**Hand-over after the visit: amphibious sewer inspection crawler**

The customer hires out survey equipment to drainage contractors. Their wheeled cameras can't work in large sewers that can't be drained. They want a tethered camera crawler for pipes from 600 mm bore, half full of water, with silt banks and an occasional dry stretch. We expect 120 units a year.

**Getting in.** It goes through a 600 mm manhole cover and must lie level in a 1,000 mm shaft. One person carries it: 18 kg at most.

**Work**
- 0.4 m/s in still water, with 350 m of tether out, for one hour.
- It turns on the spot without capsizing.
- The inspector must be able to look squarely at any joint all round the wall, swing the view half a turn within 10 s, and see a 0.5 mm crack at 300 mm. He also needs a view astern for backing out.
- The crew in the street must be able to locate it.

**Fixed interfaces.** Their reels hold floating 7 mm tether with four cores: two for data, two for the reel's stop button. No power comes down it. A pressed button or a damaged core must stop the drives. Their chargers are for 25.2 V lithium packs. Full-load draw is 330 W at most.

**Treatment.** Hirers are rough with it:
- lifted by hand with a jerk: 320 N
- hauled back by the tether: 500 N
- let down on two ropes: 250 N each
- set down on one corner: 300 N
- bow against a wall: 250 N
- stern against a step: 500 N

It must be IP68 at 2 m depth. The hire desk wants to change a damaged drive unit within 15 minutes.

**Our side.** We are a small robot builder with machining, sheet metal, welding, printing and electronics assembly. Outside suppliers cover casting, forging, extrusion, plastics and rubber moulding, gears, springs, heat treatment and finishing.

The designer's answer:

## Half a pipe of water

A half-full 600 mm pipe holds 300 mm of water over silt, so the crawler must float, yet still pull when it grounds. At the 18 kg limit it needs over 18 litres of buoyancy. The worst handling loads are 500 N on the stern and 300 N on one corner, because they bend whatever holds the running gear.

| Choice | Option, at the brief's limits | Result |
|---|---|---|
| Running gear | Wheels or tracks: the camera needs a mast over 300 mm high to clear the water | Top-heavy, and sinks into silt |
| | Raft, 800 x 450, with propellers: draws 50 mm at 18 kg, with propellers below that | Stranded on a silt bank; rags wind in |
| | Two floating screw drums | Chosen: the same part floats and drives |
| Motors | In the hull, with chains down to the drums | Two chain cases and their seals under water |
| | Inside the drums | Chosen; heat must be led out |
| Camera | Fixed fisheye, 1,920 pixels over 180 degrees: 300 x π / 1,920 = 0.5 mm per pixel at 300 mm | Loses a 0.5 mm crack |
| | Zoom camera that rolls and tilts | Chosen |

## Two drums that carry and drive

Each drum is about 150 mm across, with a 153 collar at its middle, and 656 long; the pair displaces about 21 litres. At 130 mm diameter that falls to 21 x (130/150)² = 15.8 litres, too little. The axes stand 272 mm apart and the blades are 184 across, so the crawler is 456 wide. The drums are of opposite hand: counter-rotation goes straight, and unequal speeds steer.

A bulkhead disc splits each drum into two sealed cells. Each half slides over an O-ring on the disc and is held by six radial M4 screws. They carry 10 N m / 6 / 0.074 m = 23 N each. Their uneven spacing lets the halves fit only with the blades in line.

## A motor inside a turning drum

The gearmotor sits on a tube fixed to the still, hollow rear axle. The drum runs on a 6805 bearing at each end; the front one floats 2.5 mm each way for length error and heat.

The tube's stiffness at the coupling is at most 3 x 69,000 x 118,000 / 293³ = 970 N/mm. With a rigid coupling, 0.2 mm of run-out could put up to 190 N on the gearmotor shaft. A jaw coupling with a soft NBR spider gives way instead.

Each motor loses an estimated 45 W at full load. A jacket and four heat pipes lead this to the aluminium axle and the water. Two lip seals run on a hardened sleeve at each drum end, behind a guard against grit.

## Torque, needed and given

| Axis | Needs | Has |
|---|---|---|
| Screw, flat dry floor | 147 N / 2 x 0.5 friction x 0.092 m = 3.4 N m | 0.36 N m x 20 x 0.8 = 5.8; rated 5, peak 10 |
| Screw, dry 600 pipe | Contact 41 degrees off vertical: 3.4 / cos 41° = 4.5 N m; at 16 kg, 4.5 x 16 / 15 = 4.8 | Rated 5 with 20:1 gears; 16:1 would give only 4 |
| Camera tilt | 0.55 kg x 9.81 x 0.02 m = 0.11 N m, plus seal drag | 0.03 N m x 50 x 0.35 = 0.5 |
| Head roll | Seal drag, to be measured | 0.5 N m |

At 5 N m and one-third efficiency, each screw pushes 2π x 5 / 0.26 / 3 = 40 N. At 0.4 m/s the tether's skin drag is about 80 Pa x 7.7 m² x 0.01 = 6 N.

## A head that looks round the wall

A fork rolls endlessly on a hollow spindle with a 12-way slip ring, and the camera tilts 90 degrees each way in it. Both axes use a small gearmotor with a 50:1 worm. Its 4 degree lead holds the view without a brake. The wheels sit on tolerance rings that slip at 1.8 N m, so a knock on the camera spares the teeth.

## Frame for rough hands

Two rails under the hull carry four arms, 9 mm thick. With 500 N on the stern, an arm bends where it leaves the rail: 500 x 89 / (22 x 9² / 6) = 150 MPa, against 276 yield. At 6 mm it would yield.

The two ropes' eyes stand on the rails' stern ends. On the deck, 76 behind the middle, they would let the crawler hang flatter than 45 degrees: 840 x cos 45° = 594, plus its height, is too long for the cover. While the ropes lift the stern, each rail bends at its last lug: 250 x 202 x (cos 32° / 486 + sin 32° / 1,184) = 111 MPa. Once it hangs, they pull the eyes sideways, in line with their rings: 250 x 15 / 7 = 540 N on each M6 thread. Setting down on one corner bends a rail most: 300 x 256 x (cos 32° / 486 + sin 32° / 1,184) = 168 MPa, and twists it with about 300 x sin 32° x 102 / (0.26 x 22 x 8²) = 44 MPa in shear, still under the 276.

The tether pulls on a cross bar between the rails: 250 x 67 / (6 x 18² / 6) = 52 MPa in bending. The eye sits 21 below the bar's middle, which adds 250 x 21 / (0.267 x 18 x 6²) = 30 MPa in shear. The lifting hoop is 5 mm rod. Even without side support from its feet it sees 160 x 50 / 12.3 = 650 MPa, hence spring-hard stainless: full-hard 301 yields at about 965.

## Pieces at 120 a year

| Pieces | Material | Process and what it asks |
|---|---|---|
| Hull, lid, rails, arms, fork | 6061-T6 | Milled, anodised; pockets with cutter-sized corners |
| Axles, hubs, drive discs | 6061-T6 | Turned, then milled or drilled; hard anodised |
| Drum halves | PP-GF30 | Injection moulded, one tool per hand, side slides; walls about 2 mm, 0.7 degree taper, hub seat bored afterwards |
| Wing floats, nose and tail cones | PA12 | Nylon powder printing, sealed with paint; closed floats need powder holes |
| Seal sleeves | 420 stainless | Turned, hardened, plunge ground |
| Tilt journals, lock pins | 316 | Turned |
| Worms; wheels | C45; phosphor bronze | Turned; hobbed |
| Hoop | 301 spring steel | Bent |
| Coupling spiders | NBR, 80 Shore A | Cut from 10 mm sheet |

Printing the 480 drum halves, four to a 340 x 340 x 600 bed, would take 120 full builds a year. At about two days each, that fills 240 machine days, which settles moulding.

## Bought parts, leads and the stop loop

We buy motors, bearings, seals, cameras, lamps, drivers, modem, locating sonde and a 25.2 V, 7 Ah pack. Four lamps on the hull's shoulders face 25 and 50 degrees outward.

Motor cables run from the hull along the rails to right-angle plugs in the rear axles, under the tail cones. A woven grip takes the tether's pull to the cross bar; a slack bight keeps it off the plug.

The stop loop ends in a 270 ohm resistor. Only 215 to 570 ohms lets the drive relays hold, so a cut, a short or a plug pulled off in the wet all stop the drives.

## Assembly and exchange

1. Fit the neck, roll drive, lamp pods and wings to the hull.
2. Fit the finished head, with the slip ring in its spindle, from ahead; add the roll wheel and the slip ring's holder from the open bay.
3. Lay in the battery and the chassis with its boards; close the lid.
4. Bolt on rails, arms and latch blocks.
5. Slide each finished screw up into its arms' open slots and draw it home with two lock pins.

To change a screw: two tail cone screws, one plug, two pins. The arms stay on.

## Check against the brief

| Target | Result | Verdict |
|---|---|---|
| 600 pipe, half full | 456 wide; about 70 clear each side | Met |
| 600 cover | Section fits a 460 circle, hung nose down on the tether or the two ropes; the ropes' eyes stand 292 behind its middle and about 60 above its weight, so on them it leans 12 degrees: 460 + 540 x sin 12° = 572 over the blades | Met |
| 1,000 shaft, level | Fits a 900 circle | Met |
| 18 kg | 15 kg specified; flotation worked at 16 | To be weighed |
| 0.4 m/s with 350 m out | 0.26 m x 200 / 60 at half slip = 0.43 m/s | To be tested |
| One hour | 176 Wh / 120 W cruising = 1.5 h; half an hour at full load | To be tested |
| 330 W | 2 x (105 + 45) + 25.2 x 0.4 + 12 x 2 = 334; the drivers would even pass 2 x 8 A x 25.2 = 403 | Missed until the controller caps the whole draw at 330; then to be tested |
| Turn on the spot without capsizing | About 2.2 N m of heel, 1.1 from each screw, against 4.4 righting at 15 degrees; the rated 5 from each would make 10 and could capsize it, so the controller must cut the turning torque beyond 10 degrees of heel; it needs 900 of width | Missed in a 600 pipe; to be tested in wider ones |
| Half turn of view in 10 s | 180 / 30 = 6 s at rated speed; seal drag not yet measured | To be tested |
| Any joint; 0.5 mm crack | Roll, tilt and 10x zoom; looking sideways, the drums hide the wall low down; close focus open | Missed low down; the rest to be tested |
| View astern; location | Rear camera; sonde outside the metal hull | Fitted; range to be tested |
| Tether, charger | 7 mm grip, two data and two stop pins; 25.2 V pack, 29.4 V when full | Tether met; the chargers' end voltage to be checked |
| Stop | Loop as above; it doesn't watch the two data cores | Missed for the data cores; the rest to be tested |
| IP68 at 2 m | Hull gas at 0.5 bar exceeds the water's 0.2; drums rely on their seals | To be tested |
| Handling loads | Arm, rail, cross bar and hoop pass by hand sums | Other pieces to be tested |
| Exchange in 15 minutes | Five fastenings | To be timed |
| Dry stretch, silt banks | Pull on silt isn't worked out; in a dry 600 pipe the screws need 4.8 of their rated 5 N m; friction is a guess, and how long the motors stay cool out of water isn't known | To be tested |

Weak spots still open: the plastic blades wear on concrete and have no wear strip; they need one, unless a wear run on concrete shows that they last. The crawler doesn't right itself from upside down; the customer must say whether hauling it back that way will do. Slight sink marks are likely at the drum's thick bosses.

## To do next

The model that follows has neither 1 nor 3 yet, and can't be released without them.

1. Stop: give the data cores a watched end resistor too, which drops the same relays; work out a feed for it that can't hold them while the button is pressed, should live cores of both pairs touch; test the modem with it over 350 m.
2. Dry pipe: friction and slip are guesses and the margins of torque and speed both slim: measure the torque in a dry pipe and the speed afloat, and test how long the motors stay cool out of water.
3. Low joints: carry the head ahead of the nose cones, with fork cheeks that reach past the camera, so that they and not its window meet a wall or the shaft's floor; work out trim, bow load, turning width and the 1,000 shaft again.
4. Ask the customer: where a pipe is too narrow to turn in, is backing out enough? Should it capsize, will hauling it back upside down do?

design.py (build123d, millimetres) builds the pieces and their assembly, and ends with product, the parts list, where each made piece names the folder of its shop programs. Its other words: bodies: what moves as one, the first standing still; joins: how the copies of a body hold; joints: a tree, each at 0 in the pose drawn; couples: gears, screws, belts and cables; cables: drawn only; order: each copy with the way it comes from, and how far; show: about six seconds of the product at work; yearly: how many are made in a year; spec: the ratings, loads, sizes and flows of such a product; drives: what moves each axis; tools: tool points with their payload. Part 1 of 4:

FILE: design.py
"""Twin-screw amphibious sewer inspection crawler. It heads toward -y; its left side is +x."""

from math import acos, atan, cos, degrees, pi, radians, sin, sqrt, tan

from build123d import *


# ---- Axes
SCREW_X, SCREW_Z = 136, 92
DECK_Z = 247
HEAD_DROP, TILT_Y = 19, -252
ARM_LEAN = 32

# ---- Fits, threads and seals
PITCH = {2: 0.4, 2.5: 0.45, 3: 0.5, 4: 0.7, 5: 0.8, 6: 1, 8: 1, 10: 1.5, 12: 1.5, 16: 1.5}  # M8, M12 and M16 are fine
CLEARANCE = {2: 2.2, 2.5: 2.9, 3: 3.4, 4: 4.5, 5: 5.5, 6: 6.6}
CAP_HEAD = {2: 3.8, 2.5: 4.5, 3: 5.5, 4: 7, 5: 8.5, 6: 10}
BUTTON_HEAD = {2.5: (4.7, 1.4), 3: (5.7, 1.65), 4: (7.6, 2.2)}
COUNTERBORE = {2: 4.2, 4: 8, 5: 9.5}
SUNK_HEAD = 2.24  # ISO 10642 head, in thread diameters
LEAD_IN = 0.5
SLIP = 0.06  # play of a spigot, taken off the shaft
PRESS = 0.02
SLIDE = 0.03  # play of a bearing that slides on its shaft
GROOVE = {1: (1.6, 0.75), 1.5: (2, 1.15), 2: (2.7, 1.5), 3: (3.8, 2.1)}  # O-ring cord: width, depth
SCREW_BEARING, ROLL_BEARING, TILT_BEARING = (25, 37, 7), (25, 37, 7), (15, 24, 5)  # 6805 with C3 clearance, 6805, 6802
SCREW_SEAL, ROLL_SEAL = (28, 38, 7), (28, 38, 7)  # DIN 3760
TILT_SEAL_SEAT, X_RING_CORD = (19.7, 3), 2.62  # an X-ring 15.54 x 2.62 on a 15 shaft, squeezed by a tenth

# ---- Screws: lengths run outward from the middle of the drum
DRUM_D, DRUM_STRAIGHT, DRUM_END, DRUM_END_D = 150, 255, 328, 100  # both drums displace 21 litres
DRUM_DRAFT = 0.7  # the drum tapers from its middle
DRUM_WALL, DRUM_ROOF, DRUM_BOSS = (2.1, 2), 2.6, (9.6, 11)  # the wall at the middle and at the end
DRUM_FILLET = 1.1  # half the wall, in the inside corners
BLADE_D, BLADE_LEAD, BLADE_STARTS, BLADE_ROOT, BLADE_TIP, BLADE_FILLET = 184, 260, 2, 3.6, 2.6, 1.2
BLADE_FULL, BLADE_END, BLADE_STEP = 270, 324, 6
BLADE_PHASE = (-95, 16)
DRUM_COLLAR, DRUM_PLAY, DRUM_RAMP = (153, 20, 8), 0.15, 2.5  # the collar's diameter, length and run-out; its play a side on the disc
DRUM_SCREW_AT, DRUM_SCREW_HOLE, DRUM_SCREW_ANGLES = 7, 4.3, (35, 90, 145, 215, 270, 325)  # uneven, so that the halves fit only with their blades in line
DISC_D, DISC_T, DISC_BAND, DISC_SEAL_AT, DISC_THREAD = 146, 38, (147.8, 20), 15, 8.5
DISC_RIM, DISC_WEB, DISC_BOSS_D, DISC_JAW_D = 3.6, 1.5, 54, 52
DISC_LUG, DISC_LUG_AT, DISC_LUG_FILLET = (8, 22), 61.5, 5.5
HUB_D, HUB_T, HUB_SPIGOT_D, HUB_SPIGOT, HUB_SCREW_R, HUB_SCREWS, HUB_LEAD_IN = 88, 4, 66, 9, 39, 6, (1, 30)
HUB_IN, HUB_OUT, HUB_BOSS_D, HUB_NOSE_D, HUB_LAND_D, HUB_RELIEF_D = 308, 337, 44, 44, 34.4, 58
BEARING_AT, SEAL_AT, SEAL_SLEEVE_AT, SEAL_SLEEVE_L, SLEEVE_CONE = 312, 323, 322, 17.4, (0.75, 2)
END_FLOAT = 2.5  # each way at the front bearing, for the drum's length error and its growth with heat
AXLE_SHOULDER_D, HUB_CLIP = 27, (32.5, 39, 1.5)  # a spiral ring has no lugs, and runs 2.7 clear of the shoulder
GUARD_D, GUARD_T, GUARD_WEB = 52, 7.5, 2.5
AXLE_END, AXLE_END_D, AXLE_BORE, AXLE_BORE_AT, AXLE_SPIGOT = 373, 24.8, 9, (0, -1.7), (42, 14)  # the bore passes under the lock pin's thread
SOCKET_SPIGOT, SOCKET_SEAT, SOCKET_FLANGE, SOCKET_SCREW = (13, 7), 10, (18, 2), 6.5
DRIVE_PLUG, DRIVE_PLUG_IN, DRIVE_LATCH = (16, 7, 17), 8, (4, 1, 0.5)  # the latch's width, thickness and barb
LOOP_R, LOOP_ENDS, LOOP_SIDES = (14, 19), (6, 16), 15  # the drive lead's service loop, six sides to a turn
AXLE_FLATS, AXLE_SEAT, FORK_TIP, PIN_AT, PIN_HOLE_D, PIN_TAP = 18, 12, -11, 357, 7, (5, 6.7, 8)
FRONT_AXLE_BORE, NOSE_SPIGOT, NOSE_THREAD = (18, 24), (10, 6), 14
TUBE_D, TUBE_WALL, TUBE_FROM, TUBE_TO = 60, 1.5, 28, 304
TUBE_SPIGOT, TUBE_LIP, PLATE_BORE = 10, 2, 22
VENT_D, VENTS_AT = 16, (40, 90, 170, 220)
HEAT_PIPE, HEAT_PIPE_R, HEAT_PIPES, JACKET = (4, 160), 24.9, 4, (56.6, 20)
GEARMOTOR_D, GEARMOTOR_L, GEARMOTOR_PILOT, GEARMOTOR_SCREW_R, MOTOR_CAN_D = 52, 135, (32, 3), 20, 44  # 52 mm planetary face
GEARMOTOR_SHAFT, KEY_W, KEY_L, KEYWAY_DEPTH = (12, 32), 4, 16, 1.8  # DIN 6885 key
COUPLING_D, COUPLING_L, COUPLING_FLANGE, COUPLING_JAW_D, COUPLING_SET_SCREW = 24, 18, (54, 3), 53, (3, 4)
COUPLING_ROOM = 2  # between coupling and disc, along the axis and across it
JAWS, JAW_H, JAW_GAP, JAW_CORNER, JAW_FILLET, JAW_LEAD_IN = 3, 10, 10, 2, 3.5, 1.5  # on the coupling and on the disc
SPIDER_D, SPIDER_BORE, SPIDER_SQUEEZE = 62, 32, 0.15  # the squeeze is on each flank
NOSE_D, NOSE_L, NOSE_WALL, NOSE_CLEAR = 84, 74, 2.2, 0.6
TAIL_CONE, TAIL_CONE_FOOT, TAIL_CONE_SLOT, TAIL_CONE_SCREW = (78, 46, 3), 5, 11, (10, 27)

# ---- Arms and rails: heights run from the screw's axis toward the body
ARM_Y, ARM_T, ARM_W, ARM_BEND, ARM_SLOPE_L, ARM_HOLES_AT, ARM_HOLE_PITCH = 342, 9, 30, 84, 54, 38, 19
ARM_SLOT = (8, 22, 13)  # width, length, and its middle up the slope
ARM_DOWEL, LATCH_DOWEL_AT, LATCH_SLOT, PIN_PLAY = (3, 10), (10, 18), 18.1, 0.3  # the block's slot is eased, so that the arm's alone locates the axle
RAIL_W, RAIL_LOW, RAIL_TOP, RAIL_BLOCK_Y, RAIL_BLOCK_LOW, RAIL_BLOCK_TOP = 22, 98, 115, 277, 86, 122
RAIL_WINDOW_W, RAIL_WINDOWS, RAIL_POCKETS = 14, ((-39, 57),), ((-256, -190), (-182, -114), (95, 182), (190, 240))
RAIL_POCKET_DEPTH, RAIL_DRAIN_D = 9, 5  # beyond the lugs the windows keep a floor
RAIL_TIE_D, RAIL_TIE_HOLES, RAIL_END_HOLE, RAIL_END_HOLE_Y = 5, (-266, -108, 266), (3, 4), 290
CROSS_BAR_Y, CROSS_BAR_W, CROSS_BAR_T, ANCHOR_W, ANCHOR_Z, TOW_EYE_Y = 252, 18, 6, 16, 74, 292
LUG_Y, LUG_L, LUG_SCREW_PITCH, RAIL_DOWEL = (-58, 76), 28, 18, (4, 12)
LATCH_TOP, LATCH_W, LATCH_FOOT_W, LATCH_T, LATCH_LIP, LATCH_WAIST, LATCH_SCREW = 90, 19, 28, 16, (20, 6), 70, (9, 58)
LATCH_WINDOW, LATCH_WINDOW_AT, LATCH_DRAIN_D, LATCH_DRAIN_AT = (6, 16, 8.5), 66, 3, (-12, 70)
KNOB_D, KNOB_TOP, KNOB_COLLAR, PIN_TIP, PIN_THREAD, PIN_RELIEF, LOCK_RING_D = 10, 111, (13, 5.5), 6.6, 7.2, 1.5, 9.4

# ---- Body: heights run from the deck
BODY_FRONT, BODY_BACK, WING_H, CHIN_H, KEEL_H = -125, 162, 49, 58, 79
BELLY_X, BELLY_FRONT, CHIN_FRONT, KEEL_X = 51, -79, -111, 38
POD_IN_X, POD_FRONT, POD_CORNER_X, FACET_L, FACET_ANGLES, FACET_CHAMFER = 55, -132, 60, 45, (25, 50), 2
POD_BACK, POD_ROOF, POD_POCKET_X, POCKET_R, SHOULDER = -72.3, 20, 74, 6.5, (52.5, -108, 8)
POD_SCREWS, POD_WAY, POD_WAY_L, POD_DOWEL_AT, POD_DOWEL = ((-92.5, -26), (-82.5, -26)), (-87.5, -13, 8), 46, (-100, -42), (3, 8)
WAIST, TAIL_X, TAIL_WING_Y, WING_LIP = (82, -3), 120, 62, (2.5, 4)
WING_WALL, WING_LEDGE, WING_GAP, WING_TAB, WING_SCREW_Y, WING_PLUGS, WING_PLUG_D = 1.5, 7, 0.3, (16, 4), (-28, 23, 125), (-25, 140), 10
LUG_ROOF, END_RIB = 36, 4
BROW_W, BROW_H, BROW_L = 56, 9, 12
BAY_X, BAY_FRONT, BAY_BACK, BAY_R, POST_H, POST_CUT, BAY_H, FLOOR_H = 48, -107, 153, 10.5, 32, 24, 69, 76
SHELF_BACK = -75
BATTERY, BATTERY_Y = (70, 140, 41), 8
LID_X, LID_T, LID_SCREW_X, LID_SCREW_Y = 61, 4, 56, range(-105, 151, 51)
LID_BOSS, LID_RIB = (30, 6), 10
LAMP_D, LAMP_DEPTH, LAMP_GLASS, BEZEL, BEZEL_APERTURE, BEZEL_SCREW = 31, 14, (36, 3), (44, 3), 33, 18
LAMP_WAY_D, LAMP_WAY_AT, LAMP_WAY_L = 6, (4, 11.5), 38
SOCKET_AT, SWITCH_AT, VALVE_AT, SONDE_AT, MOTOR_SOCKET_AT = (0, -17), (30, -17), (-30, -17), (0, -67), (16, -44)
RELIEF_AT = (-19, -62)
SONDE_THREAD, SONDE_WASHER = (10, 10), (10.7, 16, 1.5)  # a bonded seal for M10

# ---- Fittings on the lid
TOP_CAM, TOP_CAM_R, TOP_CAM_Y, TOP_CAM_L, TOP_FACE_T, TOP_FACE_SCREW = 57, 7, -61, 23, 3, 22
TOP_BORE, TOP_SCREW_X, TOP_CABLE_D, BARREL_D, BARREL_L, BARREL_FLANGE, TOP_GLASS = (46, 19), 14, 9, 42, 24, 5, (34, 3)
TOP_FOOT, TOP_PAD = (66, 3), (44, 26, 12)
HOOP_Y, HOOP_R, HOOP_D, HOOP_TOP, HOOP_LEG = 20, 50, 5, 339, 22
EYE_D, EYE_T, EYE_GRIP, HOOP_LUG, HOOP_LUG_SCREW = 9, 5, 16, (14, 28, 12), 9
TAIL, TAIL_Y, TAIL_CAP, TAIL_ROOM, TAIL_SCREW, TAIL_PORT_X = (66, 62, 23), 118, 3, (44, 42), (25, 17), 11

# ---- Head: lengths run backward from the tilt axis
CAMERA_D, CAMERA_W, CAMERA_FRONT, HEAD_BEZEL_T, HEAD_GLASS, HEAD_APERTURE = 70, 50, 35, 7, (34, 3), 31
LED_AT, LASER_AT, HEAD_SCREW_AT, LED_SCREW_AT = (16.4, 17), 26.5, (14, 29), (8, 20)
LED_RECESS, LED_BOARD_Y, LENS_D, LED_LENS_D, LASER_D, BOARD_T = 4, 23, 26, 6, 4, 1.6
ZOOM, ZOOM_POCKET = (30, 34, 50), 57
FORK_W, FORK_H, FORK_FRONT, FORK_BACK, FORK_R, FORK_CHAMFER, FORK_GAP, FORK_THROAT = 90, 68, 32, 70, 12, 6, 51, 37
COVER_T, COVER_SCREWS, PRY_NOTCH, PRY_NOTCH_IN, PRY_NOTCH_AT = 4, ((-18.5, 20.5), (62, 20.5)), (4, 6), 3.5, (-5, 35)
CHEEK_FLOOR, CHEEK_CORNERS, CHEEK_R, CHEEK_WAY = 34.5, ((-7, 0), (3, 10), (41, 10)), 12, (48.5, -10, 8)
FORK_BORE, FORK_FLOOR, FORK_VALVE_AT = 50, 44, 59
TRUNNION_IN, TRUNNION_FLANGE, TRUNNION_SLOT, TRUNNION_SCREW_R, TRUNNION_CONE = 21, (17.5, 1.5), (9.4, 5.4), 4.6, (1.1, 1.9)
TILT_DOWEL, HUB_RECESS = (2, 6), (14, 1.5)
NECK_D, NECK_L, NECK_FLANGE_T, NECK_SPIGOT, NECK_BORE, NECK_SCREW = 46, 51, 4, (44, 7), 30, 20.5
SPINDLE_FLANGE, SPINDLE_SPIGOT, SPINDLE_END_D, SPINDLE_L, SPINDLE_BORE, SPINDLE_WIRE_ROOM = (66, 4), 5, 20, 95, 12, (16, 50)
HEAD_BOARD_D, HEAD_BOARD_POST, HEAD_BOARD_SCREW = 44, 10, 17

# ---- Worm drives of roll and tilt
MODULE, WHEEL_TEETH, WHEEL_T, WORM_D, WORM_L, BACKLASH = 0.6, 50, 5, 8.4, 8, 0.05  # the backlash comes off both worm and wheel
WORM_HUB, WORM_SCREW_AT, WORM_PIN, WORM_SHIM = (6.8, 5), 6.5, (3, 6), (3, 6, 0.2)
WORM_POST_D, WORM_POST_FLAT, WORM_POST_SUNK, WORM_POST_TOP = 6, 2.2, 6, 6.5
CLUTCH_RING, CLUTCH_FLANGE, SLEEVE_D = (20, 22, 5), (24, 0.8), (27, 24)
MINI_MOTOR, MINI_MOTOR_AT, MINI_SEAT = (12, 10, 28), 10, 2  # N20 gearmotor
CLAMP, CLAMP_AT, CLAMP_SCREW = (24, 8, 9.8), 20, 9
ROLL_WHEEL_Y, TILT_DRIVE_ANGLE, TILT_MAGNET = -93.5, 45, (4, 3)
BRACKET_T, BRACKET_SCREWS, SLIP_RING, SLIP_RING_Y = 6, ((-24, -90), (34, -82)), (12.4, 18), -81
HOLDER_W, HOLDER_FOOT, HOLDER_SCREW_X = 18, (38, 5), 15.5
ROLL_MAGNET, ROLL_SENSOR_R = (13, 20, 5), 15  # the sensor lies beside the ring's rim

# ---- Electronics
CHASSIS_T, PAD_T, STANDOFF_H, POST_SCREW_X, POST_SCREW_Y = 2, 4, 8, 41, (-68, 145)
MAIN_BOARD, MAIN_HOLES = (88, 110), ((-39, -50), (39, -50), (-22, 50), (22, 50))
DRIVER, DRIVER_AT, DRIVER_SCREW = (36, 44, 20), (28, 102), 15
MODULE_BOARD, MODULE_SCREW, MODEM_AT, ETHERNET_AT = (32, 46), 19, (-19, 112), (19, 112)
SENSOR_BOARD, SENSOR_SCREW, SENSOR_AT = (22, 14), 7.5, (-25, 76)
ENCODER, ENCODER_Y, CHARGE_PLUG, CHARGE_PLUG_AT, DRUM_SENSOR_AT = (36, 22, 6), 110, (10, 20, 5), (27, 72), 12
BATTERY_WAY, SONDE_WAY = (0, 72), (0, 141)
BATTERY_GROMMET, SONDE_GROMMET, GROMMET_LIP, LINER_WALL = (19, 22), (11, 14), 1.2, 0.4  # bore and hole; an XT60 plug is 17.6 over its corners
SOCKETS = {"battery": (0, 46), "drive": (35, 47), "switch": (21.7, 26), "inertial": (-19, 16), "rear lamp": (-9.5, 16), "modem": (0, 16), "ethernet": (9.5, 16),
           "sonde": (18, 16), "stop": (-4.7, 8.5), "cameras": (5.5, 8.5), "control": (36, -1), "inner lamp": (30, -49), "outer lamp": (30, -41), "roll motor": (15, -37), "roll sensor": (-10, -49), "head": (9, -46)}
TETHER_D, TETHER_BARREL, TETHER_BIGHT = 7, 20, 46
GRIP_Y, GRIP_COLLAR, GRIP_WEAVE, GRIP_BAND = 350, (16, 14), (8.6, 200), (10, 6)  # diameters and lengths
GRIP_EYE, LINK, LINK_AT, LINK_SLEEVE = (13, 2), (4, 15, 36), 20, (7, 12)  # the link's wire, and the width and length of its centre line
MOTOR_CABLE_D, MOTOR_BARREL, MOTOR_PLUG_L, CABLE_OFF, PLUG_AT, PLUG_THREAD, ELBOW = 6.4, 12, 38, 9, 5, 11, (19, 22)
HEAD_SOCKET, VIDEO_SOCKET, LED_SOCKET, LED_WAY, LED_WAY_D = (9, 11, 2), (10, 7), (-17.5, 0), (-16, 0), 6
LED_PLUG_ROOM = (8.4, 14, 10)  # round the lead's way, for a JST SH socket and plug of 2.9 x 6 x 6.3

# ---- Worked out
SIDES = (1, -1)
PIN_OFFSET = PIN_AT - ARM_Y - ARM_T
GEARMOTOR_AT = TUBE_FROM + TUBE_SPIGOT
COUPLING_AT = GEARMOTOR_AT - GEARMOTOR_SHAFT[1]
DISC_FACE = COUPLING_AT - COUPLING_ROOM
JAW_NOSE = COUPLING_D / 2 + COUPLING_ROOM - JAW_GAP
DRIVE_PLUG_AT = GEARMOTOR_AT + GEARMOTOR_L - DRIVE_PLUG_IN
GRIP_EYE_AT = LINK[2] - (LINK[0] + GRIP_EYE[1]) / 2
TAIL_CONE_AT = ARM_Y + ARM_T + LATCH_T
TUBE_BORE = TUBE_D - 2 * TUBE_WALL
AXLE_D = SCREW_BEARING[0] - SLIDE
JACKET_AT = TUBE_TO - HEAT_PIPE[1]
FLATS_L = ARM_T + LATCH_T + 0.2
WORM_PITCH = pi * MODULE
HELIX = degrees(atan(MODULE / WORM_D))
WHEEL_D = MODULE * WHEEL_TEETH / cos(radians(HELIX))
MESH = round((WHEEL_D + WORM_D) / 2, 2)
WHEEL_LEAD = pi * WHEEL_D / tan(radians(HELIX))
MOTOR_FLOOR = MINI_MOTOR[1] / 2 - MINI_SEAT
WORM_POST_AT = -WORM_L / 2 - 0.05 - WORM_POST_FLAT
SLIP_RING_SCREW_Y = (SLIP_RING_Y + SHELF_BACK) / 2 - 0.2
SHELF_H = HEAD_DROP + MESH + MOTOR_FLOOR + BRACKET_T
SPINDLE_Y = TILT_Y + FORK_BACK
TOP_CAM_MIDDLE = TOP_CAM_Y + TOP_CAM_L / 2
HOOP_LUG_X = HOOP_R - EYE_T / 2 - HOOP_LUG[0] / 2
EYE_TOP = HOOP_TOP - HOOP_R - HOOP_LEG + EYE_GRIP - DECK_Z - LID_T - HOOP_LUG[2] / 2
UP = (Align.CENTER, Align.CENTER, Align.MIN)
DOWN = (Align.CENTER, Align.CENTER, Align.MAX)


# ======== Features that many pieces share
def four(x, y):
    return [(x, y), (-x, y), (-x, -y), (x, -y)]


def mirrored(half):
    """A whole outline from its +x half."""
    return [*half, *((-p[0], *p[1:]) for p in reversed(half) if p[0])]


def around(radius, count, start=0):
    return [(radius * cos(a), radius * sin(a)) for a in (radians(start + k * 360 / count) for k in range(count))]


def outline(corners, plane=Plane.XY):
    """A polygon; a corner's third number is its radius."""
    with BuildSketch(plane) as sketch:
        Polygon(*(c[:2] for c in corners), align=None)
        for x, y, radius in (c for c in corners if len(c) == 3):
            fillet(sketch.vertices().sort_by_distance((x, y, 0))[0], radius)
    return sketch.sketch


def section(corners):
    """The half section (radius, z) of a round piece."""
    return outline(corners, Plane.XZ)


def racetrack(centres, radius, plane=Plane.XY):
    """The outline that runs at one radius round some centres."""
    with BuildSketch(plane) as sketch:
        Polygon(*centres, align=None)
        offset(amount=radius, kind=Kind.ARC)
    return sketch.sketch


def seal_groove(centres, radius, cord, plane):
    width, depth = GROOVE[cord]
    band = racetrack(centres, radius + width / 2, plane).face().cut(racetrack(centres, radius - width / 2, plane).face())
    extrude(band, amount=depth, dir=-plane.z_dir, mode=Mode.SUBTRACT)


def ring_groove(d, middle, cord):
    """Section corners of an O-ring groove in a spigot, with z rising."""
    width, depth = GROOVE[cord]
    return [(d / 2, middle - width / 2), (d / 2 - depth, middle - width / 2), (d / 2 - depth, middle + width / 2), (d / 2, middle + width / 2)]


def cut_round(corners):
    """Cuts a hole of this half section (radius, depth) at each of the current locations."""
    half = Wire.make_polygon([(r, 0, -depth) for r, depth in [(0, 0), *corners, (0, corners[-1][1])]])
    add(Solid.revolve(Face(half), 360, Axis.Z), mode=Mode.SUBTRACT)


def hole(d, depth):
    Cylinder(d / 2, depth, align=DOWN, mode=Mode.SUBTRACT)


def seat(d, depth):
    cut_round([(d / 2 + LEAD_IN, 0), (d / 2, LEAD_IN), (d / 2, depth)])


def tapped(d, depth):
    core = (d - PITCH[d]) / 2
    cut_round([(d / 2, 0), (d / 2, depth), (core, depth), (core, depth + 2 * PITCH[d])])


def counterbored(d, sunk, depth):
    cut_round([(COUNTERBORE[d] / 2, 0), (COUNTERBORE[d] / 2, sunk), (CLEARANCE[d] / 2, sunk), (CLEARANCE[d] / 2, depth)])


def countersunk(d, depth):
    head, r = SUNK_HEAD * d / 2, CLEARANCE[d] / 2
    cut_round([(head, 0), (r, head - r), (r, depth)])


def at_height(z, points):
    return [Pos(x, y, z) for x, y in points]


def from_below(z, points):
    return [Pos(x, y, z) * Rot(180, 0, 0) for x, y in points]


def radial(radius, z, count=4, start=0):
    """Places round a cylinder, with their z pointing outward."""
    return [Rot(0, 0, start + k * 360 / count) * Pos(radius, 0, z) * Rot(0, 90, 0) for k in range(count)]


def motor_seat(plane):
    """The pocket that locates an N20 gearmotor and clears its worm, and the hole for the worm's post; x runs from the worm toward the motor."""
    with BuildSketch(plane) as pocket:
        with Locations((18.5, 0)):
            RectangleRounded(52, MINI_MOTOR[0] + 0.1, 5.5)
    extrude(pocket.sketch, amount=-MINI_SEAT, mode=Mode.SUBTRACT)
    with Locations(plane.location * Pos(WORM_POST_AT, 0)):
        hole(WORM_POST_D, WORM_POST_SUNK)
    with Locations([plane.location * Pos(CLAMP_AT, s * CLAMP_SCREW) for s in SIDES]):
        tapped(2, 4)


# ======== Places that pieces and their fasteners share
ARM_AT = [Pos(s * SCREW_X, 0, SCREW_Z) * Rot(0, -s * ARM_LEAN, 0) for s in SIDES]
SLOPE = Pos(0, -ARM_T, ARM_BEND) * Rot(45, 0, 0)  # on the front of an arm's sloping end, y up the slope
ARM_SCREWS = [SLOPE * Pos(x, ARM_HOLES_AT + y) for x, y in four(ARM_HOLE_PITCH / 2, ARM_HOLE_PITCH / 2)]
ARM_DOWELS = [SLOPE * Pos(s * ARM_HOLE_PITCH / 2, ARM_HOLES_AT, -ARM_T) for s in SIDES]
RAIL_END_SCREWS = [Rot(0, 0, turn) * Pos(0, -ARM_Y) * place * Pos(0, 0, -ARM_T) for turn in (0, 180) for place in ARM_SCREWS]
RAIL_END_DOWELS = [Rot(0, 0, turn) * Pos(0, -ARM_Y) * place for turn in (0, 180) for place in ARM_DOWELS]
LUG_X = round((ARM_AT[0] * Pos(RAIL_W / 2, 0, RAIL_TOP)).position.X + 4)
LUG_TIP = tuple((Pos(0, 0, -DECK_Z) * ARM_AT[0] * Pos(-RAIL_W / 2, 0, RAIL_TOP)).position)
CROSS_BAR_FEET = [Pos(0, 0, -SCREW_Z) * arm * Pos(0, 0, RAIL_TOP) for arm in ARM_AT]
LATCH_SCREWS = [Pos(s * LATCH_SCREW[0], 0, LATCH_SCREW[1]) * Rot(90, 0, 0) for s in SIDES]
LATCH_DOWELS = [Pos(s * LATCH_DOWEL_AT[0], 0, LATCH_DOWEL_AT[1]) * Rot(90, 0, 0) for s in SIDES]
LATCH_DRAIN = Pos(LATCH_FOOT_W / 2, *LATCH_DRAIN_AT) * Rot(0, 90, 0)
TAIL_CONE_SCREWS = [(s * TAIL_CONE_SCREW[0], TAIL_CONE_SCREW[1]) for s in SIDES]
DRUM_SCREWS = [radial(DRUM_COLLAR[0] / 2, DRUM_SCREW_AT, 1, angle)[0] for angle in DRUM_SCREW_ANGLES]
DISC_THREADS = [radial(DISC_BAND[0] / 2, s * DRUM_SCREW_AT, 1, angle)[0] for s in SIDES for angle in DRUM_SCREW_ANGLES]
COUPLING_THREAD = radial(COUPLING_D / 2, JAW_H / 2, 1)[0]
RAIL_SCREWS = [(0, y + s * LUG_SCREW_PITCH / 2) for y in LUG_Y for s in SIDES]
RAIL_DOWELS = [(0, y) for y in LUG_Y]
FACET_ENDS = [Vector(POD_CORNER_X, POD_FRONT)]
for angle in FACET_ANGLES:
    FACET_ENDS.append(FACET_ENDS[-1] + Vector(FACET_L, 0).rotate(Axis.Z, angle))
LAMP_AT = [(s, Pos(s * (a + b).X / 2, (a + b).Y / 2, -WING_H / 2) * Rot(0, 0, s * angle) * Rot(90, 0, 0))
           for s in SIDES for a, b, angle in zip(FACET_ENDS, FACET_ENDS[1:], FACET_ANGLES)]
NECK_AT = Pos(0, BODY_FRONT, -HEAD_DROP) * Rot(90, 0, 0)
LID_SCREWS = [(s * LID_SCREW_X, y) for s in SIDES for y in LID_SCREW_Y]
POST_SCREWS = [(s * POST_SCREW_X, y) for s in SIDES for y in POST_SCREW_Y]
BAY_CENTRES = mirrored([(BAY_X - BAY_R, BAY_FRONT + BAY_R), (BAY_X - BAY_R, BAY_BACK - BAY_R)])
LID_SEAL = (BAY_CENTRES, BAY_R + 2.8, 2)
TOP_SEAL = ([(x, TOP_CAM_MIDDLE + y) for x, y in four(TOP_SCREW_X, 3)], 5, 1.5)
POD_SEAL = ([*POD_SCREWS, POD_WAY[:2]], 6.5, 1.5)
WING_SCREWS = [(s * LID_SCREW_X, y) for s in SIDES for y in WING_SCREW_Y]
HEAT_PIPE_AT = around(HEAT_PIPE_R, HEAT_PIPES, 45)
HOLDER_SCREWS = [(s * HOLDER_SCREW_X, SLIP_RING_SCREW_Y) for s in SIDES]
TAIL_SEAL = ([(x, TAIL_Y + y) for x, y in four(TAIL_SCREW[0], TAIL_ROOM[1] / 2 - 1)], 4.5, 1.5)
CHEEK_CENTRES = [*((v, -z) for v, z in CHEEK_CORNERS[1:]), *reversed(CHEEK_CORNERS)]
COVER_SEAL = (CHEEK_CENTRES, CHEEK_R + 2.3, 1.5)
LED_CENTRES = mirrored([(0, -LASER_AT), (LED_AT[0], -LED_AT[1]), LED_AT, (0, LASER_AT)])
BEZEL_SEAL = (LED_CENTRES, 6, 1)
LED_SCREWS = four(*LED_SCREW_AT)[::2]
TOP_SCREWS = [(s * TOP_SCREW_X, TOP_CAM_MIDDLE) for s in SIDES]
TAIL_SCREWS = [(x, TAIL_Y + y) for x, y in four(*TAIL_SCREW)]
HOOP_LUG_SCREWS = [(x, HOOP_Y + y) for x, y in four(HOOP_LUG_X, HOOP_LUG_SCREW)]
COVER_HOLES = [(v, s * z) for v, z in COVER_SCREWS for s in SIDES]
PRY_NOTCHES = [(PRY_NOTCH_IN - FORK_FRONT, 0), *((v, s * (FORK_H / 2 - PRY_NOTCH_IN)) for v in PRY_NOTCH_AT for s in SIDES)]
TRUNNION_SCREWS = [(0, s * TRUNNION_SCREW_R) for s in SIDES]
TILT_DOWELS = [(s * TRUNNION_SCREW_R, 0) for s in SIDES]
CHEEKS = [Location(Plane.YZ), Rot(0, 180, 0) * Location(Plane.YZ)]  # x backward, z out of the left and the right cheek
TILT_MESH = CHEEKS[0] * Pos(0, 0, CHEEK_FLOOR + MOTOR_FLOOR) * Rot(0, 0, TILT_DRIVE_ANGLE)
TILT_SEAT = TILT_MESH * Pos(0, -MESH, -MOTOR_FLOOR)
ROLL_MESH = Pos(0, ROLL_WHEEL_Y, -HEAD_DROP) * Rot(90, 0, 0)
ROLL_SEAT = Pos(0, ROLL_WHEEL_Y, BRACKET_T - SHELF_H)
DRIVER_SCREWS = [(s * DRIVER_AT[0], DRIVER_AT[1] + k * DRIVER_SCREW) for s in SIDES for k in SIDES]
MODULE_HOLES = [(x, y + s * MODULE_SCREW) for x, y in (MODEM_AT, ETHERNET_AT) for s in SIDES]
STANDOFFS = [*MAIN_HOLES, *MODULE_HOLES, *((SENSOR_AT[0] + s * SENSOR_SCREW, SENSOR_AT[1]) for s in SIDES)]


def on_back(x, z):
    return Pos(x, BODY_BACK, z) * Rot(-90, 0, 0)


def on_side(s, y, z):
    """On the hull's left (s = 1) or right side, looking outward."""
    return Pos(s * LID_X, y, z) * Rot(0, s * 90, 0)


def pod_seal(s):
    """The pod's O-ring, in the plane of on_side(s, 0, 0)."""
    centres, radius, cord = POD_SEAL
    return [(-s * z, y) for y, z in centres][::s], radius, cord


# ======== Screws
def rounded_end(z, start, radius, end_radius, draft=0):
    """The radius at z of an outline that runs straight from this radius up to start, and from there in a tangent arc to the drum's end."""
    lean = radians(draft)
    if z <= start:
        return radius - z * tan(lean)
    shoulder = radius - start * tan(lean)
    run, fall = DRUM_END - start, shoulder - end_radius
    arc = (run ** 2 + fall ** 2) / (2 * (fall * cos(lean) - run * sin(lean)))
    return shoulder - arc * cos(lean) + sqrt(arc ** 2 - (z - start + arc * sin(lean)) ** 2)


def drum_radius(z):
    collar, length, run_out = DRUM_COLLAR
    plain = rounded_end(max(z, length + run_out), DRUM_STRAIGHT, DRUM_D / 2, DRUM_END_D / 2, DRUM_DRAFT)
    return plain + (collar / 2 - plain) * min(1, max(0, (length + run_out - z) / run_out))


def blade_section(z, hand):
    """A blade cut across the axis, which stretches its thickness and the rounds at its root."""
    root_w, tip_w = (pi * d / 2 * thick / BLADE_LEAD for d, thick in ((DRUM_D, BLADE_ROOT), (BLADE_D, BLADE_TIP)))
    foot_w = root_w + BLADE_FILLET / sin(atan(BLADE_LEAD / pi / DRUM_D))
    skin, tip = drum_radius(z) - 0.05, rounded_end(z, BLADE_FULL, BLADE_D / 2 - 0.05, DRUM_END_D / 2)
    root, neck, corner, foot = skin - 1, skin + BLADE_FILLET, sqrt(skin ** 2 - root_w ** 2), sqrt(skin ** 2 - foot_w ** 2)
    with BuildSketch(Plane.XY.offset(z).rotated((0, 0, hand * 360 * z / BLADE_LEAD))) as sketch:
        with BuildLine():
            Polyline((neck, -root_w), (tip, -tip_w), (tip, tip_w), (neck, root_w))
            Bezier((neck, root_w), (corner, root_w), (foot, foot_w))
            Polyline((foot, foot_w), (root, foot_w), (root, -foot_w), (foot, -foot_w))
            Bezier((foot, -foot_w), (corner, -root_w), (neck, -root_w))
        make_face()
    return sketch.sketch


def blade(hand):
    """One helical blade, whose root follows the collar, and which runs out on the drum's rounded end; hand is 1 for a right-hand helix."""
    ends = (0, DRUM_COLLAR[1], sum(DRUM_COLLAR[1:]), BLADE_END)
    with BuildPart() as part:
        for start, end in zip(ends, ends[1:]):
            steps = max(4, round((end - start) / BLADE_STEP))
            loft([blade_section(start + (end - start) * k / steps, hand) for k in range(steps + 1)])
    return part.part


def drum_blank():
    shoulder, end = (drum_radius(DRUM_STRAIGHT), DRUM_STRAIGHT), (DRUM_END_D / 2, DRUM_END)
    collar, length, run_out = DRUM_COLLAR
    neck = (drum_radius(length + run_out), length + run_out)
    with BuildPart() as part:
        with BuildSketch(Plane.YZ) as half:
            with BuildLine():
                Polyline(end, (0, DRUM_END), (0, 0), (collar / 2, 0), (collar / 2, length), neck, shoulder)
                TangentArc(shoulder, end, tangent=Vector(shoulder) - neck)
            make_face()
            fillet(half.vertices().sort_by_distance((*end, 0))[0], DRUM_FILLET + DRUM_WALL[1])
        revolve(axis=Axis.Z)
    return part.part


def drum_room():
    """The hollow of a drum half. The disc's O-ring passes the screw holes in its wide mouth, and a ramp then squeezes it"""
    roof, foot, sleeve = DRUM_END - DRUM_ROOF, DRUM_END - DRUM_BOSS[1], HUB_SPIGOT_D / 2 + DRUM_WALL[1]
    band, step, land, run_out = DISC_BAND[0] / 2 + DRUM_PLAY, DISC_BAND[1] / 2, DISC_D / 2 + DRUM_PLAY, sum(DRUM_COLLAR[1:])
    mouth = [(band + 0.1, 0), (band, step), (land + 0.03, step + DRUM_RAMP), (land - 0.03, DISC_T / 2)]
    neck, shoulder = (drum_radius(run_out) - DRUM_WALL[0], run_out), (drum_radius(DRUM_STRAIGHT) - DRUM_WALL[1], DRUM_STRAIGHT)
    end = (drum_radius(roof) - DRUM_WALL[1] - 0.2, roof)
    with BuildPart() as part:
        with BuildSketch(Plane.YZ):
            with BuildLine():
                Polyline(end, (sleeve + 0.2, roof), (sleeve, foot), (0, foot), (0, 0), *mouth, neck, shoulder)
                TangentArc(shoulder, end, tangent=Vector(shoulder) - neck)
            make_face()
        revolve(axis=Axis.Z)
        with Locations(at_height(foot, around(HUB_SCREW_R, HUB_SCREWS))):
            Cone(DRUM_BOSS[0] / 2, DRUM_BOSS[0] / 2 + 0.15, roof - foot, align=UP, mode=Mode.SUBTRACT)
        creases = part.edges().filter_by(GeomType.BSPLINE)  # where the bosses meet the sleeve
        fillet([*creases, *part.faces().sort_by(Axis.Z)[-1].edges()], DRUM_FILLET)
    return part.part


def insert_holes():
    with BuildPart() as part:
        with Locations(at_height(DRUM_END, around(HUB_SCREW_R, HUB_SCREWS))):
            Cylinder(2.5, DRUM_BOSS[1] - 2, align=DOWN)
    return part.part


def drum_half(hand):
    """Half a floating drum, of glass-filled polypropylene, which doesn't swell in water; both halves of one screw are alike."""
    blank, flight, room, inserts = drum_blank(), blade(hand), drum_room(), insert_holes()
    bore, (lead, angle) = HUB_SPIGOT_D / 2, HUB_LEAD_IN
    with BuildPart() as part:
        add(blank)
        for start in range(BLADE_STARTS):
            add(flight, rotation=(0, 0, start * 360 / BLADE_STARTS))
        add(room, mode=Mode.SUBTRACT)
        add(inserts, mode=Mode.SUBTRACT)
        with Locations((0, 0, DRUM_END)):  # the hub's seat is bored round after moulding
            cut_round([(bore + lead, 0), (bore, lead / tan(radians(angle))), (bore, DRUM_BOSS[1])])
        with Locations(DRUM_SCREWS):
            hole(DRUM_SCREW_HOLE, 2 * DRUM_WALL[0])
    return part.part


def make_left_drum_half():
    return drum_half(-1)


def make_right_drum_half():
    return drum_half(1)


def jaws(d, count, start, nose=JAW_NOSE, squeeze=0):
    """Wedges out to this diameter, whose flanks are parallel to those of the other hub's jaws."""
    with BuildSketch() as jaw:
        add(outline([(JAW_GAP, 0, nose) if nose else (JAW_GAP, 0), *((JAW_GAP + d, s * d * tan(pi / 2 / JAWS)) for s in reversed(SIDES))]))
        Circle(d / 2, mode=Mode.INTERSECT)
        fillet(jaw.vertices().sort_by(lambda v: abs(v.Y))[-2:], JAW_CORNER)
        if squeeze:
            offset(amount=-squeeze)
    with BuildSketch() as sketch:
        with PolarLocations(0, count, start):
            add(jaw.sketch)
    return sketch.sketch


def make_drive_disc():
    """The drum's bulkhead, with the driven jaws of the coupling. Each half is sealed on it by an O-ring, and held and driven by six screws, whose blind holes lie on the ring's wet side"""
    rim, inner, boss, half, web = DISC_D / 2, DISC_D / 2 - DISC_RIM, DISC_BOSS_D / 2, DISC_T / 2, DISC_WEB / 2
    band, step = DISC_BAND[0] / 2, DISC_BAND[1] / 2
    spigot = [(band, step - LEAD_IN), (rim, step + LEAD_IN), *ring_groove(DISC_D, DISC_SEAL_AT, 3), (rim, half - LEAD_IN), (rim - LEAD_IN, half), (inner, half), (inner, web)]
    with BuildPart() as part:
        extrude(jaws(DISC_JAW_D, JAWS, 0), amount=DISC_FACE + JAW_H)
        chamfer(part.edges().group_by(Axis.Z)[-1], JAW_LEAD_IN)
        revolve(section([(0, -web), *((r, -z) for r, z in reversed(spigot)), *spigot, (boss, web), (boss, DISC_FACE), (0, DISC_FACE)]), Axis.Z)
        with BuildSketch(mode=Mode.PRIVATE) as recess:
            Circle(inner)
            with Locations([Rot(0, 0, angle) * Pos(rim, 0) for angle in DRUM_SCREW_ANGLES]):
                RectangleRounded(2 * (rim - DISC_LUG_AT), DISC_LUG[0], 1, mode=Mode.SUBTRACT)
            fillet(recess.vertices().filter_by(lambda v: Vector(v).length > inner - 0.01), DISC_LUG_FILLET)
        with BuildSketch():
            Circle(inner + 1)
            add(recess.sketch, mode=Mode.SUBTRACT)
        extrude(amount=DISC_LUG[1] / 2, both=True)
        with Locations(DISC_THREADS):
            tapped(4, DISC_THREAD)
    return part.part


def make_coupling():
    """The driving hub of a jaw coupling, keyed to the gearmotor's shaft; z = 0 is set flush with the shaft's end"""
    r, bore, c = COUPLING_D / 2, GEARMOTOR_SHAFT[0] / 2, LEAD_IN
    flange_r, high = COUPLING_FLANGE[0] / 2, JAW_H + COUPLING_FLANGE[1]
    with BuildPart() as part:
        with BuildSketch() as star:
            Circle(r)
            add(jaws(COUPLING_JAW_D, JAWS, 180 / JAWS, nose=0))
            fillet(star.vertices().filter_by(lambda v: Vector(v).length < r + 0.01), JAW_FILLET)
        extrude(amount=JAW_H)
        chamfer(part.edges().group_by(Axis.Z)[0], c)
        revolve(section([(0, JAW_H), (flange_r, JAW_H), (flange_r, high - c), (flange_r - c, high), (r, high), (r, COUPLING_L - c), (r - c, COUPLING_L), (0, COUPLING_L)]), Axis.Z)
        with Locations((0, 0, COUPLING_L)):
            cut_round([(bore + 1, 0), (bore, 1), (bore, COUPLING_L)])
        Box(bore + KEYWAY_DEPTH, KEY_W, COUPLING_L, align=(Align.MIN, Align.CENTER, Align.MIN), mode=Mode.SUBTRACT)
        with Locations(COUPLING_THREAD):
            hole(COUPLING_SET_SCREW[0], r - bore)
    return part.part


def make_coupling_spider():
    """NBR of 80 Shore A. Its rim is stretched over the coupling's jaws; its six legs pass the torque to the disc's, and give way to the drum's run-out and wobble"""
    with BuildPart() as part:
        with BuildSketch():
            Circle(SPIDER_D / 2)
            Circle(SPIDER_BORE / 2, mode=Mode.SUBTRACT)
            add(jaws(COUPLING_JAW_D, 2 * JAWS, 0, squeeze=SPIDER_SQUEEZE), mode=Mode.SUBTRACT)
        extrude(amount=JAW_H)
    return part.part


def make_hub():
    """Closes a drum's end and carries its bearing and two lip seals; z = 0 is the drum's end face."""
    inner, outer, c = HUB_IN - DRUM_END, HUB_OUT - DRUM_END, LEAD_IN
    bearing_r, seal_r, low = (SCREW_BEARING[1] - PRESS) / 2, SCREW_SEAL[1] / 2, BEARING_AT - DRUM_END
    land, seal_foot = HUB_LAND_D / 2, SEAL_AT - DRUM_END
    spigot, boss, nose, relief = HUB_SPIGOT_D / 2 - 0.1, HUB_BOSS_D / 2, HUB_NOSE_D / 2, HUB_RELIEF_D / 2
    clip_groove = [(bearing_r, low), (HUB_CLIP[1] / 2, low), (HUB_CLIP[1] / 2, low - 1.6), (bearing_r, low - 1.6)]  # DIN 472
    with BuildPart() as part:
        revolve(section([(bearing_r + c, inner), (boss, inner), (boss, 0), (relief, 0), (relief, -HUB_SPIGOT), (spigot - 1, -HUB_SPIGOT), (spigot, 1 - HUB_SPIGOT),
                         *ring_groove(2 * spigot, -HUB_SPIGOT / 2, 3), (spigot, 0), (HUB_D / 2, 0), (HUB_D / 2, HUB_T - 1), (HUB_D / 2 - 1, HUB_T),
                         (nose, HUB_T), (nose, outer), (seal_r + c, outer), (seal_r, outer - c), (seal_r, seal_foot), (land, seal_foot), (land, low + SCREW_BEARING[2]),
                         (bearing_r, low + SCREW_BEARING[2]), *clip_groove, (bearing_r, inner + c)]), Axis.Z)
        with Locations(at_height(HUB_T, around(HUB_SCREW_R, HUB_SCREWS))):
            hole(CLEARANCE[4], HUB_T)
    return part.part


def make_seal_guard():
    """A cup that overlaps the hub's nose and keeps grit and hair from the seals; it is shut in between the seal sleeve and the arm."""
    bore, skirt, web = AXLE_END_D / 2 + 0.05, HUB_NOSE_D / 2 + 0.6, GUARD_T - GUARD_WEB
    with BuildPart() as part:
        revolve(section([(skirt, 0), (GUARD_D / 2, 0), (GUARD_D / 2, GUARD_T - 1), (GUARD_D / 2 - 1, GUARD_T), (bore, GUARD_T), (bore, web + LEAD_IN),
                         (bore + LEAD_IN, web), (skirt, web)]), Axis.Z)
    return part.part


def make_seal_sleeve():
    """The hardened, plunge-ground track of two lip seals; its cone leads them on"""
    bore, r, (fall, run) = (AXLE_D - SLIDE) / 2, SCREW_SEAL[0] / 2, SLEEVE_CONE
    with BuildPart() as part:
        revolve(section([(bore + LEAD_IN, 0), (r, 0), (r, SEAL_SLEEVE_L - run), (r - fall, SEAL_SLEEVE_L), (bore, SEAL_SLEEVE_L), (bore, LEAD_IN)]), Axis.Z)
    return part.part


def axle_end():
    """Section corners of an axle from the sleeve's seat to its end; z = 0 is the bearing's inner face."""
    length, slim, step = AXLE_END - BEARING_AT, AXLE_END_D / 2, SEAL_SLEEVE_AT + SEAL_SLEEVE_L - BEARING_AT
    return [(AXLE_D / 2, step - LEAD_IN), (slim, step), (slim, length - LEAD_IN), (slim - LEAD_IN, length)]

def axle_flats():
    """Two flats key the axle in the arm's slot, and their shoulders take the thrust; the lock pin screws into the third and draws it up."""
    start, (d, thread, core) = ARM_Y - 0.1 - BEARING_AT, PIN_TAP
    with Locations([*((s * (AXLE_FLATS - SLIP + AXLE_END_D) / 2, 0, start) for s in SIDES), (0, AXLE_SEAT + AXLE_END_D / 2, start)]):
        Box(AXLE_END_D, AXLE_END_D, FLATS_L, align=UP, mode=Mode.SUBTRACT)
    with Locations(radial(AXLE_SEAT, PIN_AT - BEARING_AT, 1, 90)):
        hole(d, thread)
        hole(d - PITCH[d], core)


def make_front_axle():
    """Its bore is the front cell's vacuum test port, which the nose screw plugs."""
    r, length, back, port = AXLE_D / 2, AXLE_END - BEARING_AT, -END_FLOAT - 3, (6 - PITCH[6]) / 2
    bore, floor, spigot, end = FRONT_AXLE_BORE[0] / 2, FRONT_AXLE_BORE[1], NOSE_SPIGOT[0] / 2, length + NOSE_SPIGOT[1]
    with BuildPart() as part:
        revolve(section([(bore, back), (AXLE_SHOULDER_D / 2, back), (AXLE_SHOULDER_D / 2, -END_FLOAT), (r, -END_FLOAT), *axle_end(), (spigot, length), (spigot, end - 0.2),
                         (spigot - 0.2, end), (port, end), (port, floor), (bore, floor)]), Axis.Z)
        axle_flats()
        with Locations((0, 0, end)):
            hole(6, NOSE_THREAD)
    return part.part


def make_rear_axle():
    """Hollow for the motor's leads; its flange carries the motor's tube, and passes the heat pipes' heat on to the water."""
    r, length, c = AXLE_D / 2, AXLE_END - BEARING_AT, LEAD_IN
    lip, recess = TUBE_TO - BEARING_AT, AXLE_SPIGOT[0] / 2
    rim, floor, spigot, width = lip - AXLE_SPIGOT[1], lip - TUBE_LIP, TUBE_BORE / 2 - 0.1, SCREW_BEARING[2]
    clip_groove = [(r, width), (11.95, width), (11.95, width + 1.3), (r, width + 1.3)]  # DIN 471
    with BuildPart() as part:
        revolve(section([(0, floor), (recess, floor), (recess, rim), (spigot - c, rim), (spigot, rim + c), (spigot, lip), (TUBE_D / 2, lip),
                         (TUBE_D / 2, lip + TUBE_LIP), (AXLE_SHOULDER_D / 2, lip + TUBE_LIP), (AXLE_SHOULDER_D / 2, 0), (r, 0), *clip_groove, *axle_end(), (0, length)]), Axis.Z)
        axle_flats()
        with Locations((0, 0, length)):
            seat(SOCKET_SPIGOT[0], SOCKET_SEAT)
            with Locations(AXLE_BORE_AT):
                hole(AXLE_BORE, length - floor)
            with Locations(four(SOCKET_SCREW, SOCKET_SCREW)):
                tapped(2.5, 5)
        with Locations(from_below(floor, [AXLE_BORE_AT])):
            seat(AXLE_BORE, 1)
        with Locations(radial(spigot, lip - TUBE_SPIGOT / 2)):
            hole(4, spigot - recess + 1)
        with Locations(from_below(rim, HEAT_PIPE_AT)):
            hole(HEAT_PIPE[0] + 0.1, AXLE_SPIGOT[1])
    return part.part


def make_motor_jacket():
    """Takes the motor's heat to the heat pipes"""
    r, bore, length, c = JACKET[0] / 2, (MOTOR_CAN_D + SLIP) / 2, JACKET[1], 0.3
    with BuildPart() as part:
        revolve(section([(bore + c, 0), (r, 0), (r, length - c), (r - c, length), (bore, length), (bore, c)]), Axis.Z)
        with Locations(at_height(length, HEAT_PIPE_AT)):
            hole(HEAT_PIPE[0] + 0.1, length)
    return part.part


def make_carrier_tube():
    length = TUBE_TO - TUBE_FROM
    with BuildPart() as part:
        with BuildSketch():
            Circle(TUBE_D / 2)
            Circle(TUBE_BORE / 2, mode=Mode.SUBTRACT)
        extrude(amount=length)
        for z in (TUBE_SPIGOT / 2, length - TUBE_SPIGOT / 2):
            with Locations(radial(TUBE_D / 2, z)):
                hole(CLEARANCE[4], 2 * TUBE_WALL)
        with Locations([place for z in VENTS_AT for place in radial(TUBE_D / 2, z)]):
            hole(VENT_D, 3 * TUBE_WALL)
    return part.part


def make_motor_plate():
    spigot, pilot, floor, c = TUBE_BORE / 2 - 0.1, GEARMOTOR_PILOT[0] / 2, TUBE_SPIGOT - GEARMOTOR_PILOT[1] - 0.5, LEAD_IN
    with BuildPart() as part:
        revolve(section([(PLATE_BORE / 2, -TUBE_LIP), (TUBE_D / 2, -TUBE_LIP), (TUBE_D / 2, 0), (spigot, 0), (spigot, TUBE_SPIGOT - c), (spigot - c, TUBE_SPIGOT),
                         (pilot + c, TUBE_SPIGOT), (pilot, TUBE_SPIGOT - c), (pilot, floor), (PLATE_BORE / 2, floor)]), Axis.Z)
        with Locations(from_below(-TUBE_LIP, around(GEARMOTOR_SCREW_R, 4, 45))):
            hole(CLEARANCE[5], TUBE_LIP + TUBE_SPIGOT)
        with Locations(radial(spigot, TUBE_SPIGOT / 2)):
            tapped(4, 7.5)
    return part.part


def make_nose_cone():
    """Stands still ahead of the front arm; z = 0 is the arm's front face. It seats on the axle's end alone, and its rim is relieved over the arm."""
    r, foot, bore, well, boss = NOSE_D / 2, AXLE_END - ARM_Y - ARM_T, NOSE_SPIGOT[0] / 2 + 0.2, 6.3, 8.5
    with BuildPart() as part:
        with BuildSketch(Plane.XZ):
            with BuildLine():
                ThreePointArc((r, 0), (r - 13, NOSE_L * 0.57), (boss, NOSE_L))
                Polyline((boss, NOSE_L), (well, NOSE_L), (well, foot + NOSE_SPIGOT[1]), (bore, foot + NOSE_SPIGOT[1]), (bore, foot), (boss, foot), (boss, NOSE_L - 3.5))
                ThreePointArc((boss, NOSE_L - 3.5), (r - 13.3 - NOSE_WALL, NOSE_L * 0.57), (r - NOSE_WALL, 0))
                Line((r - NOSE_WALL, 0), (r, 0))
            make_face()
        revolve(axis=Axis.Z)
        Box(LATCH_FOOT_W + 0.6, NOSE_D, LATCH_T + 0.5, align=(Align.CENTER, Align.MIN, Align.MIN), mode=Mode.SUBTRACT)
        Box(ARM_W + 2 * NOSE_CLEAR, NOSE_D, NOSE_CLEAR, align=(Align.CENTER, Align.MIN, Align.MIN), mode=Mode.SUBTRACT)
    return part.part


def tail_cone_solid(inset):
    """The tail cone's outside, or the room inside it."""
    d, length, wall = TAIL_CONE
    foot, tip = (d / 2 - inset, 0), (AXLE_END_D / 2 + wall - inset / 2, length - inset)
    with BuildPart() as part:
        with BuildSketch(Plane.XZ):
            with BuildLine():
                ThreePointArc(foot, (0.4 * d - inset, 0.6 * tip[1]), tip)
                Polyline(tip, (0, tip[1]), (0, 0), foot)
            make_face()
        revolve(axis=Axis.Z)
    return part.part


def make_tail_cone():
    """Guards the axle's plug when the crawler is hauled back. Its tube is centred on the axle's end and bears on the latch block, at z = 0"""
    (d, length, wall), bore, upward = TAIL_CONE, AXLE_END_D + 0.5, (Align.CENTER, Align.MIN, Align.MIN)
    well, elbow = 2 * TAIL_CONE_SCREW[0] + COUNTERBORE[4], AXLE_END + PLUG_AT + ELBOW[0] - TAIL_CONE_AT
    outside, inside = tail_cone_solid(0), tail_cone_solid(wall)
    with BuildPart() as room:
        add(inside)
        Cylinder(bore / 2 + wall, length, align=UP, mode=Mode.SUBTRACT)
        Box(well + 2 * wall, d, length, align=upward, mode=Mode.SUBTRACT)
    with BuildPart() as part:
        add(outside)
        add(room.part, mode=Mode.SUBTRACT)
        with Locations(Rot(180, 0, 0)):
            seat(bore, length - wall - 1)
        Box(TAIL_CONE_SLOT, d, elbow + TAIL_CONE_SLOT / 2 + 1, align=upward, mode=Mode.SUBTRACT)
        with Locations((0, TAIL_CONE_SCREW[1] - COUNTERBORE[4] / 2, TAIL_CONE_FOOT)):
            Box(well, d, length, align=upward, mode=Mode.SUBTRACT)
        with Locations(at_height(TAIL_CONE_FOOT, TAIL_CONE_SCREWS)):
            hole(CLEARANCE[4], TAIL_CONE_FOOT)
    return part.part


# ======== Arms and rails
def slope_point(up, behind=0):
    """(y, z) of a point so far up an arm's slope, and behind its front face."""
    return tuple((SLOPE * Pos(0, up, -behind)).position)[1:]


def axle_slot(width):
    """The slot, open away from the body, that takes an axle's flats through arm and latch block"""
    half = width / 2
    extrude(outline(mirrored([(half + 2, FORK_TIP - 1), (half, FORK_TIP + 1), (half, AXLE_SEAT, 3.2)]), Plane.XZ), amount=LATCH_LIP[0], both=True, mode=Mode.SUBTRACT)


def make_arm():
    """The elbow plate from a rail's end to an axle; y = 0 is its back."""
    with BuildPart() as part:
        extrude(outline([(0, FORK_TIP), (0, slope_point(ARM_T * tan(pi / 8), ARM_T)[1], 6), slope_point(ARM_SLOPE_L, ARM_T), slope_point(ARM_SLOPE_L),
                         (-ARM_T, ARM_BEND, 15), (-ARM_T, FORK_TIP)], Plane.YZ), amount=ARM_W / 2, both=True)
        fillet(part.edges().filter_by(lambda e: abs(e.length - ARM_T) < 0.01 and e.center().Z > ARM_BEND), 4)
        axle_slot(AXLE_FLATS)
        with Locations([Pos(0, -ARM_T) * place for place in LATCH_SCREWS]):
            hole(4, ARM_T)
        with Locations([Pos(0, -ARM_T) * place for place in LATCH_DOWELS]):
            hole(ARM_DOWEL[0], ARM_DOWEL[1] / 2 + 1)
        with Locations(ARM_SCREWS):
            counterbored(4, 5, ARM_T)
        with Locations([place * Rot(180, 0, 0) for place in ARM_DOWELS]):
            hole(ARM_DOWEL[0] + SLIDE, ARM_DOWEL[1] / 2 + 1)
        with BuildSketch(Plane(SLOPE)):
            with Locations((0, ARM_SLOT[2] + 5)):
                SlotOverall(ARM_SLOT[1], ARM_SLOT[0], rotation=90)
        extrude(amount=-ARM_T, mode=Mode.SUBTRACT)
    return part.part


def make_rail():
    """One piece for both sides; z = 0 is the screw's axis."""
    def on_slope(z):
        y, foot = slope_point(0, ARM_T)
        return ARM_Y - y - (z - foot), z

    with BuildPart() as part:
        extrude(outline(mirrored([(RAIL_BLOCK_Y + 19, RAIL_LOW, 10), (RAIL_BLOCK_Y + 31, RAIL_BLOCK_LOW), on_slope(RAIL_BLOCK_LOW), on_slope(RAIL_BLOCK_TOP),
                                  (RAIL_BLOCK_Y + 7, RAIL_BLOCK_TOP), (RAIL_BLOCK_Y, RAIL_TOP, 10)]), Plane.YZ), amount=ARM_W / 2, both=True)
        with Locations([(s * (ARM_W + RAIL_W) / 2, 0, RAIL_TOP) for s in SIDES]):
            Box(ARM_W, 2 * RAIL_BLOCK_Y, RAIL_TOP, mode=Mode.SUBTRACT)
        for windows, depth in ((RAIL_WINDOWS, RAIL_TOP - RAIL_LOW), (RAIL_POCKETS, RAIL_POCKET_DEPTH)):
            with BuildSketch(Plane.XY.offset(RAIL_TOP)):
                for start, end in windows:
                    with Locations((0, (start + end) / 2)):
                        RectangleRounded(RAIL_WINDOW_W, end - start, 3.5)
            extrude(amount=-depth, mode=Mode.SUBTRACT)
        with Locations([(0, sum(ends) / 2, RAIL_TOP) for ends in RAIL_POCKETS]):
            hole(RAIL_DRAIN_D, RAIL_TOP - RAIL_LOW)
        with Locations([Pos(RAIL_W / 2, y, (RAIL_LOW + RAIL_TOP) / 2) * Rot(0, 90, 0) for y in RAIL_TIE_HOLES]):
            hole(RAIL_TIE_D, RAIL_W)
        with Locations(from_below(RAIL_LOW, RAIL_SCREWS)):
            counterbored(5, 6, RAIL_TOP - RAIL_LOW)
        with Locations(from_below(RAIL_LOW, RAIL_DOWELS)):
            hole(RAIL_DOWEL[0] + SLIDE, RAIL_TOP - RAIL_LOW)
        with Locations(RAIL_END_SCREWS):
            tapped(4, 9.5)
        with Locations(RAIL_END_DOWELS):
            hole(ARM_DOWEL[0], ARM_DOWEL[1] / 2 + 1)
        with Locations((0, CROSS_BAR_Y, RAIL_TOP)):
            tapped(5, 11.5)
        with Locations((0, -RAIL_END_HOLE_Y, RAIL_BLOCK_TOP)):
            hole(*RAIL_END_HOLE)
        with Locations((0, TOW_EYE_Y, RAIL_BLOCK_TOP)):
            tapped(6, 12)
    return part.part
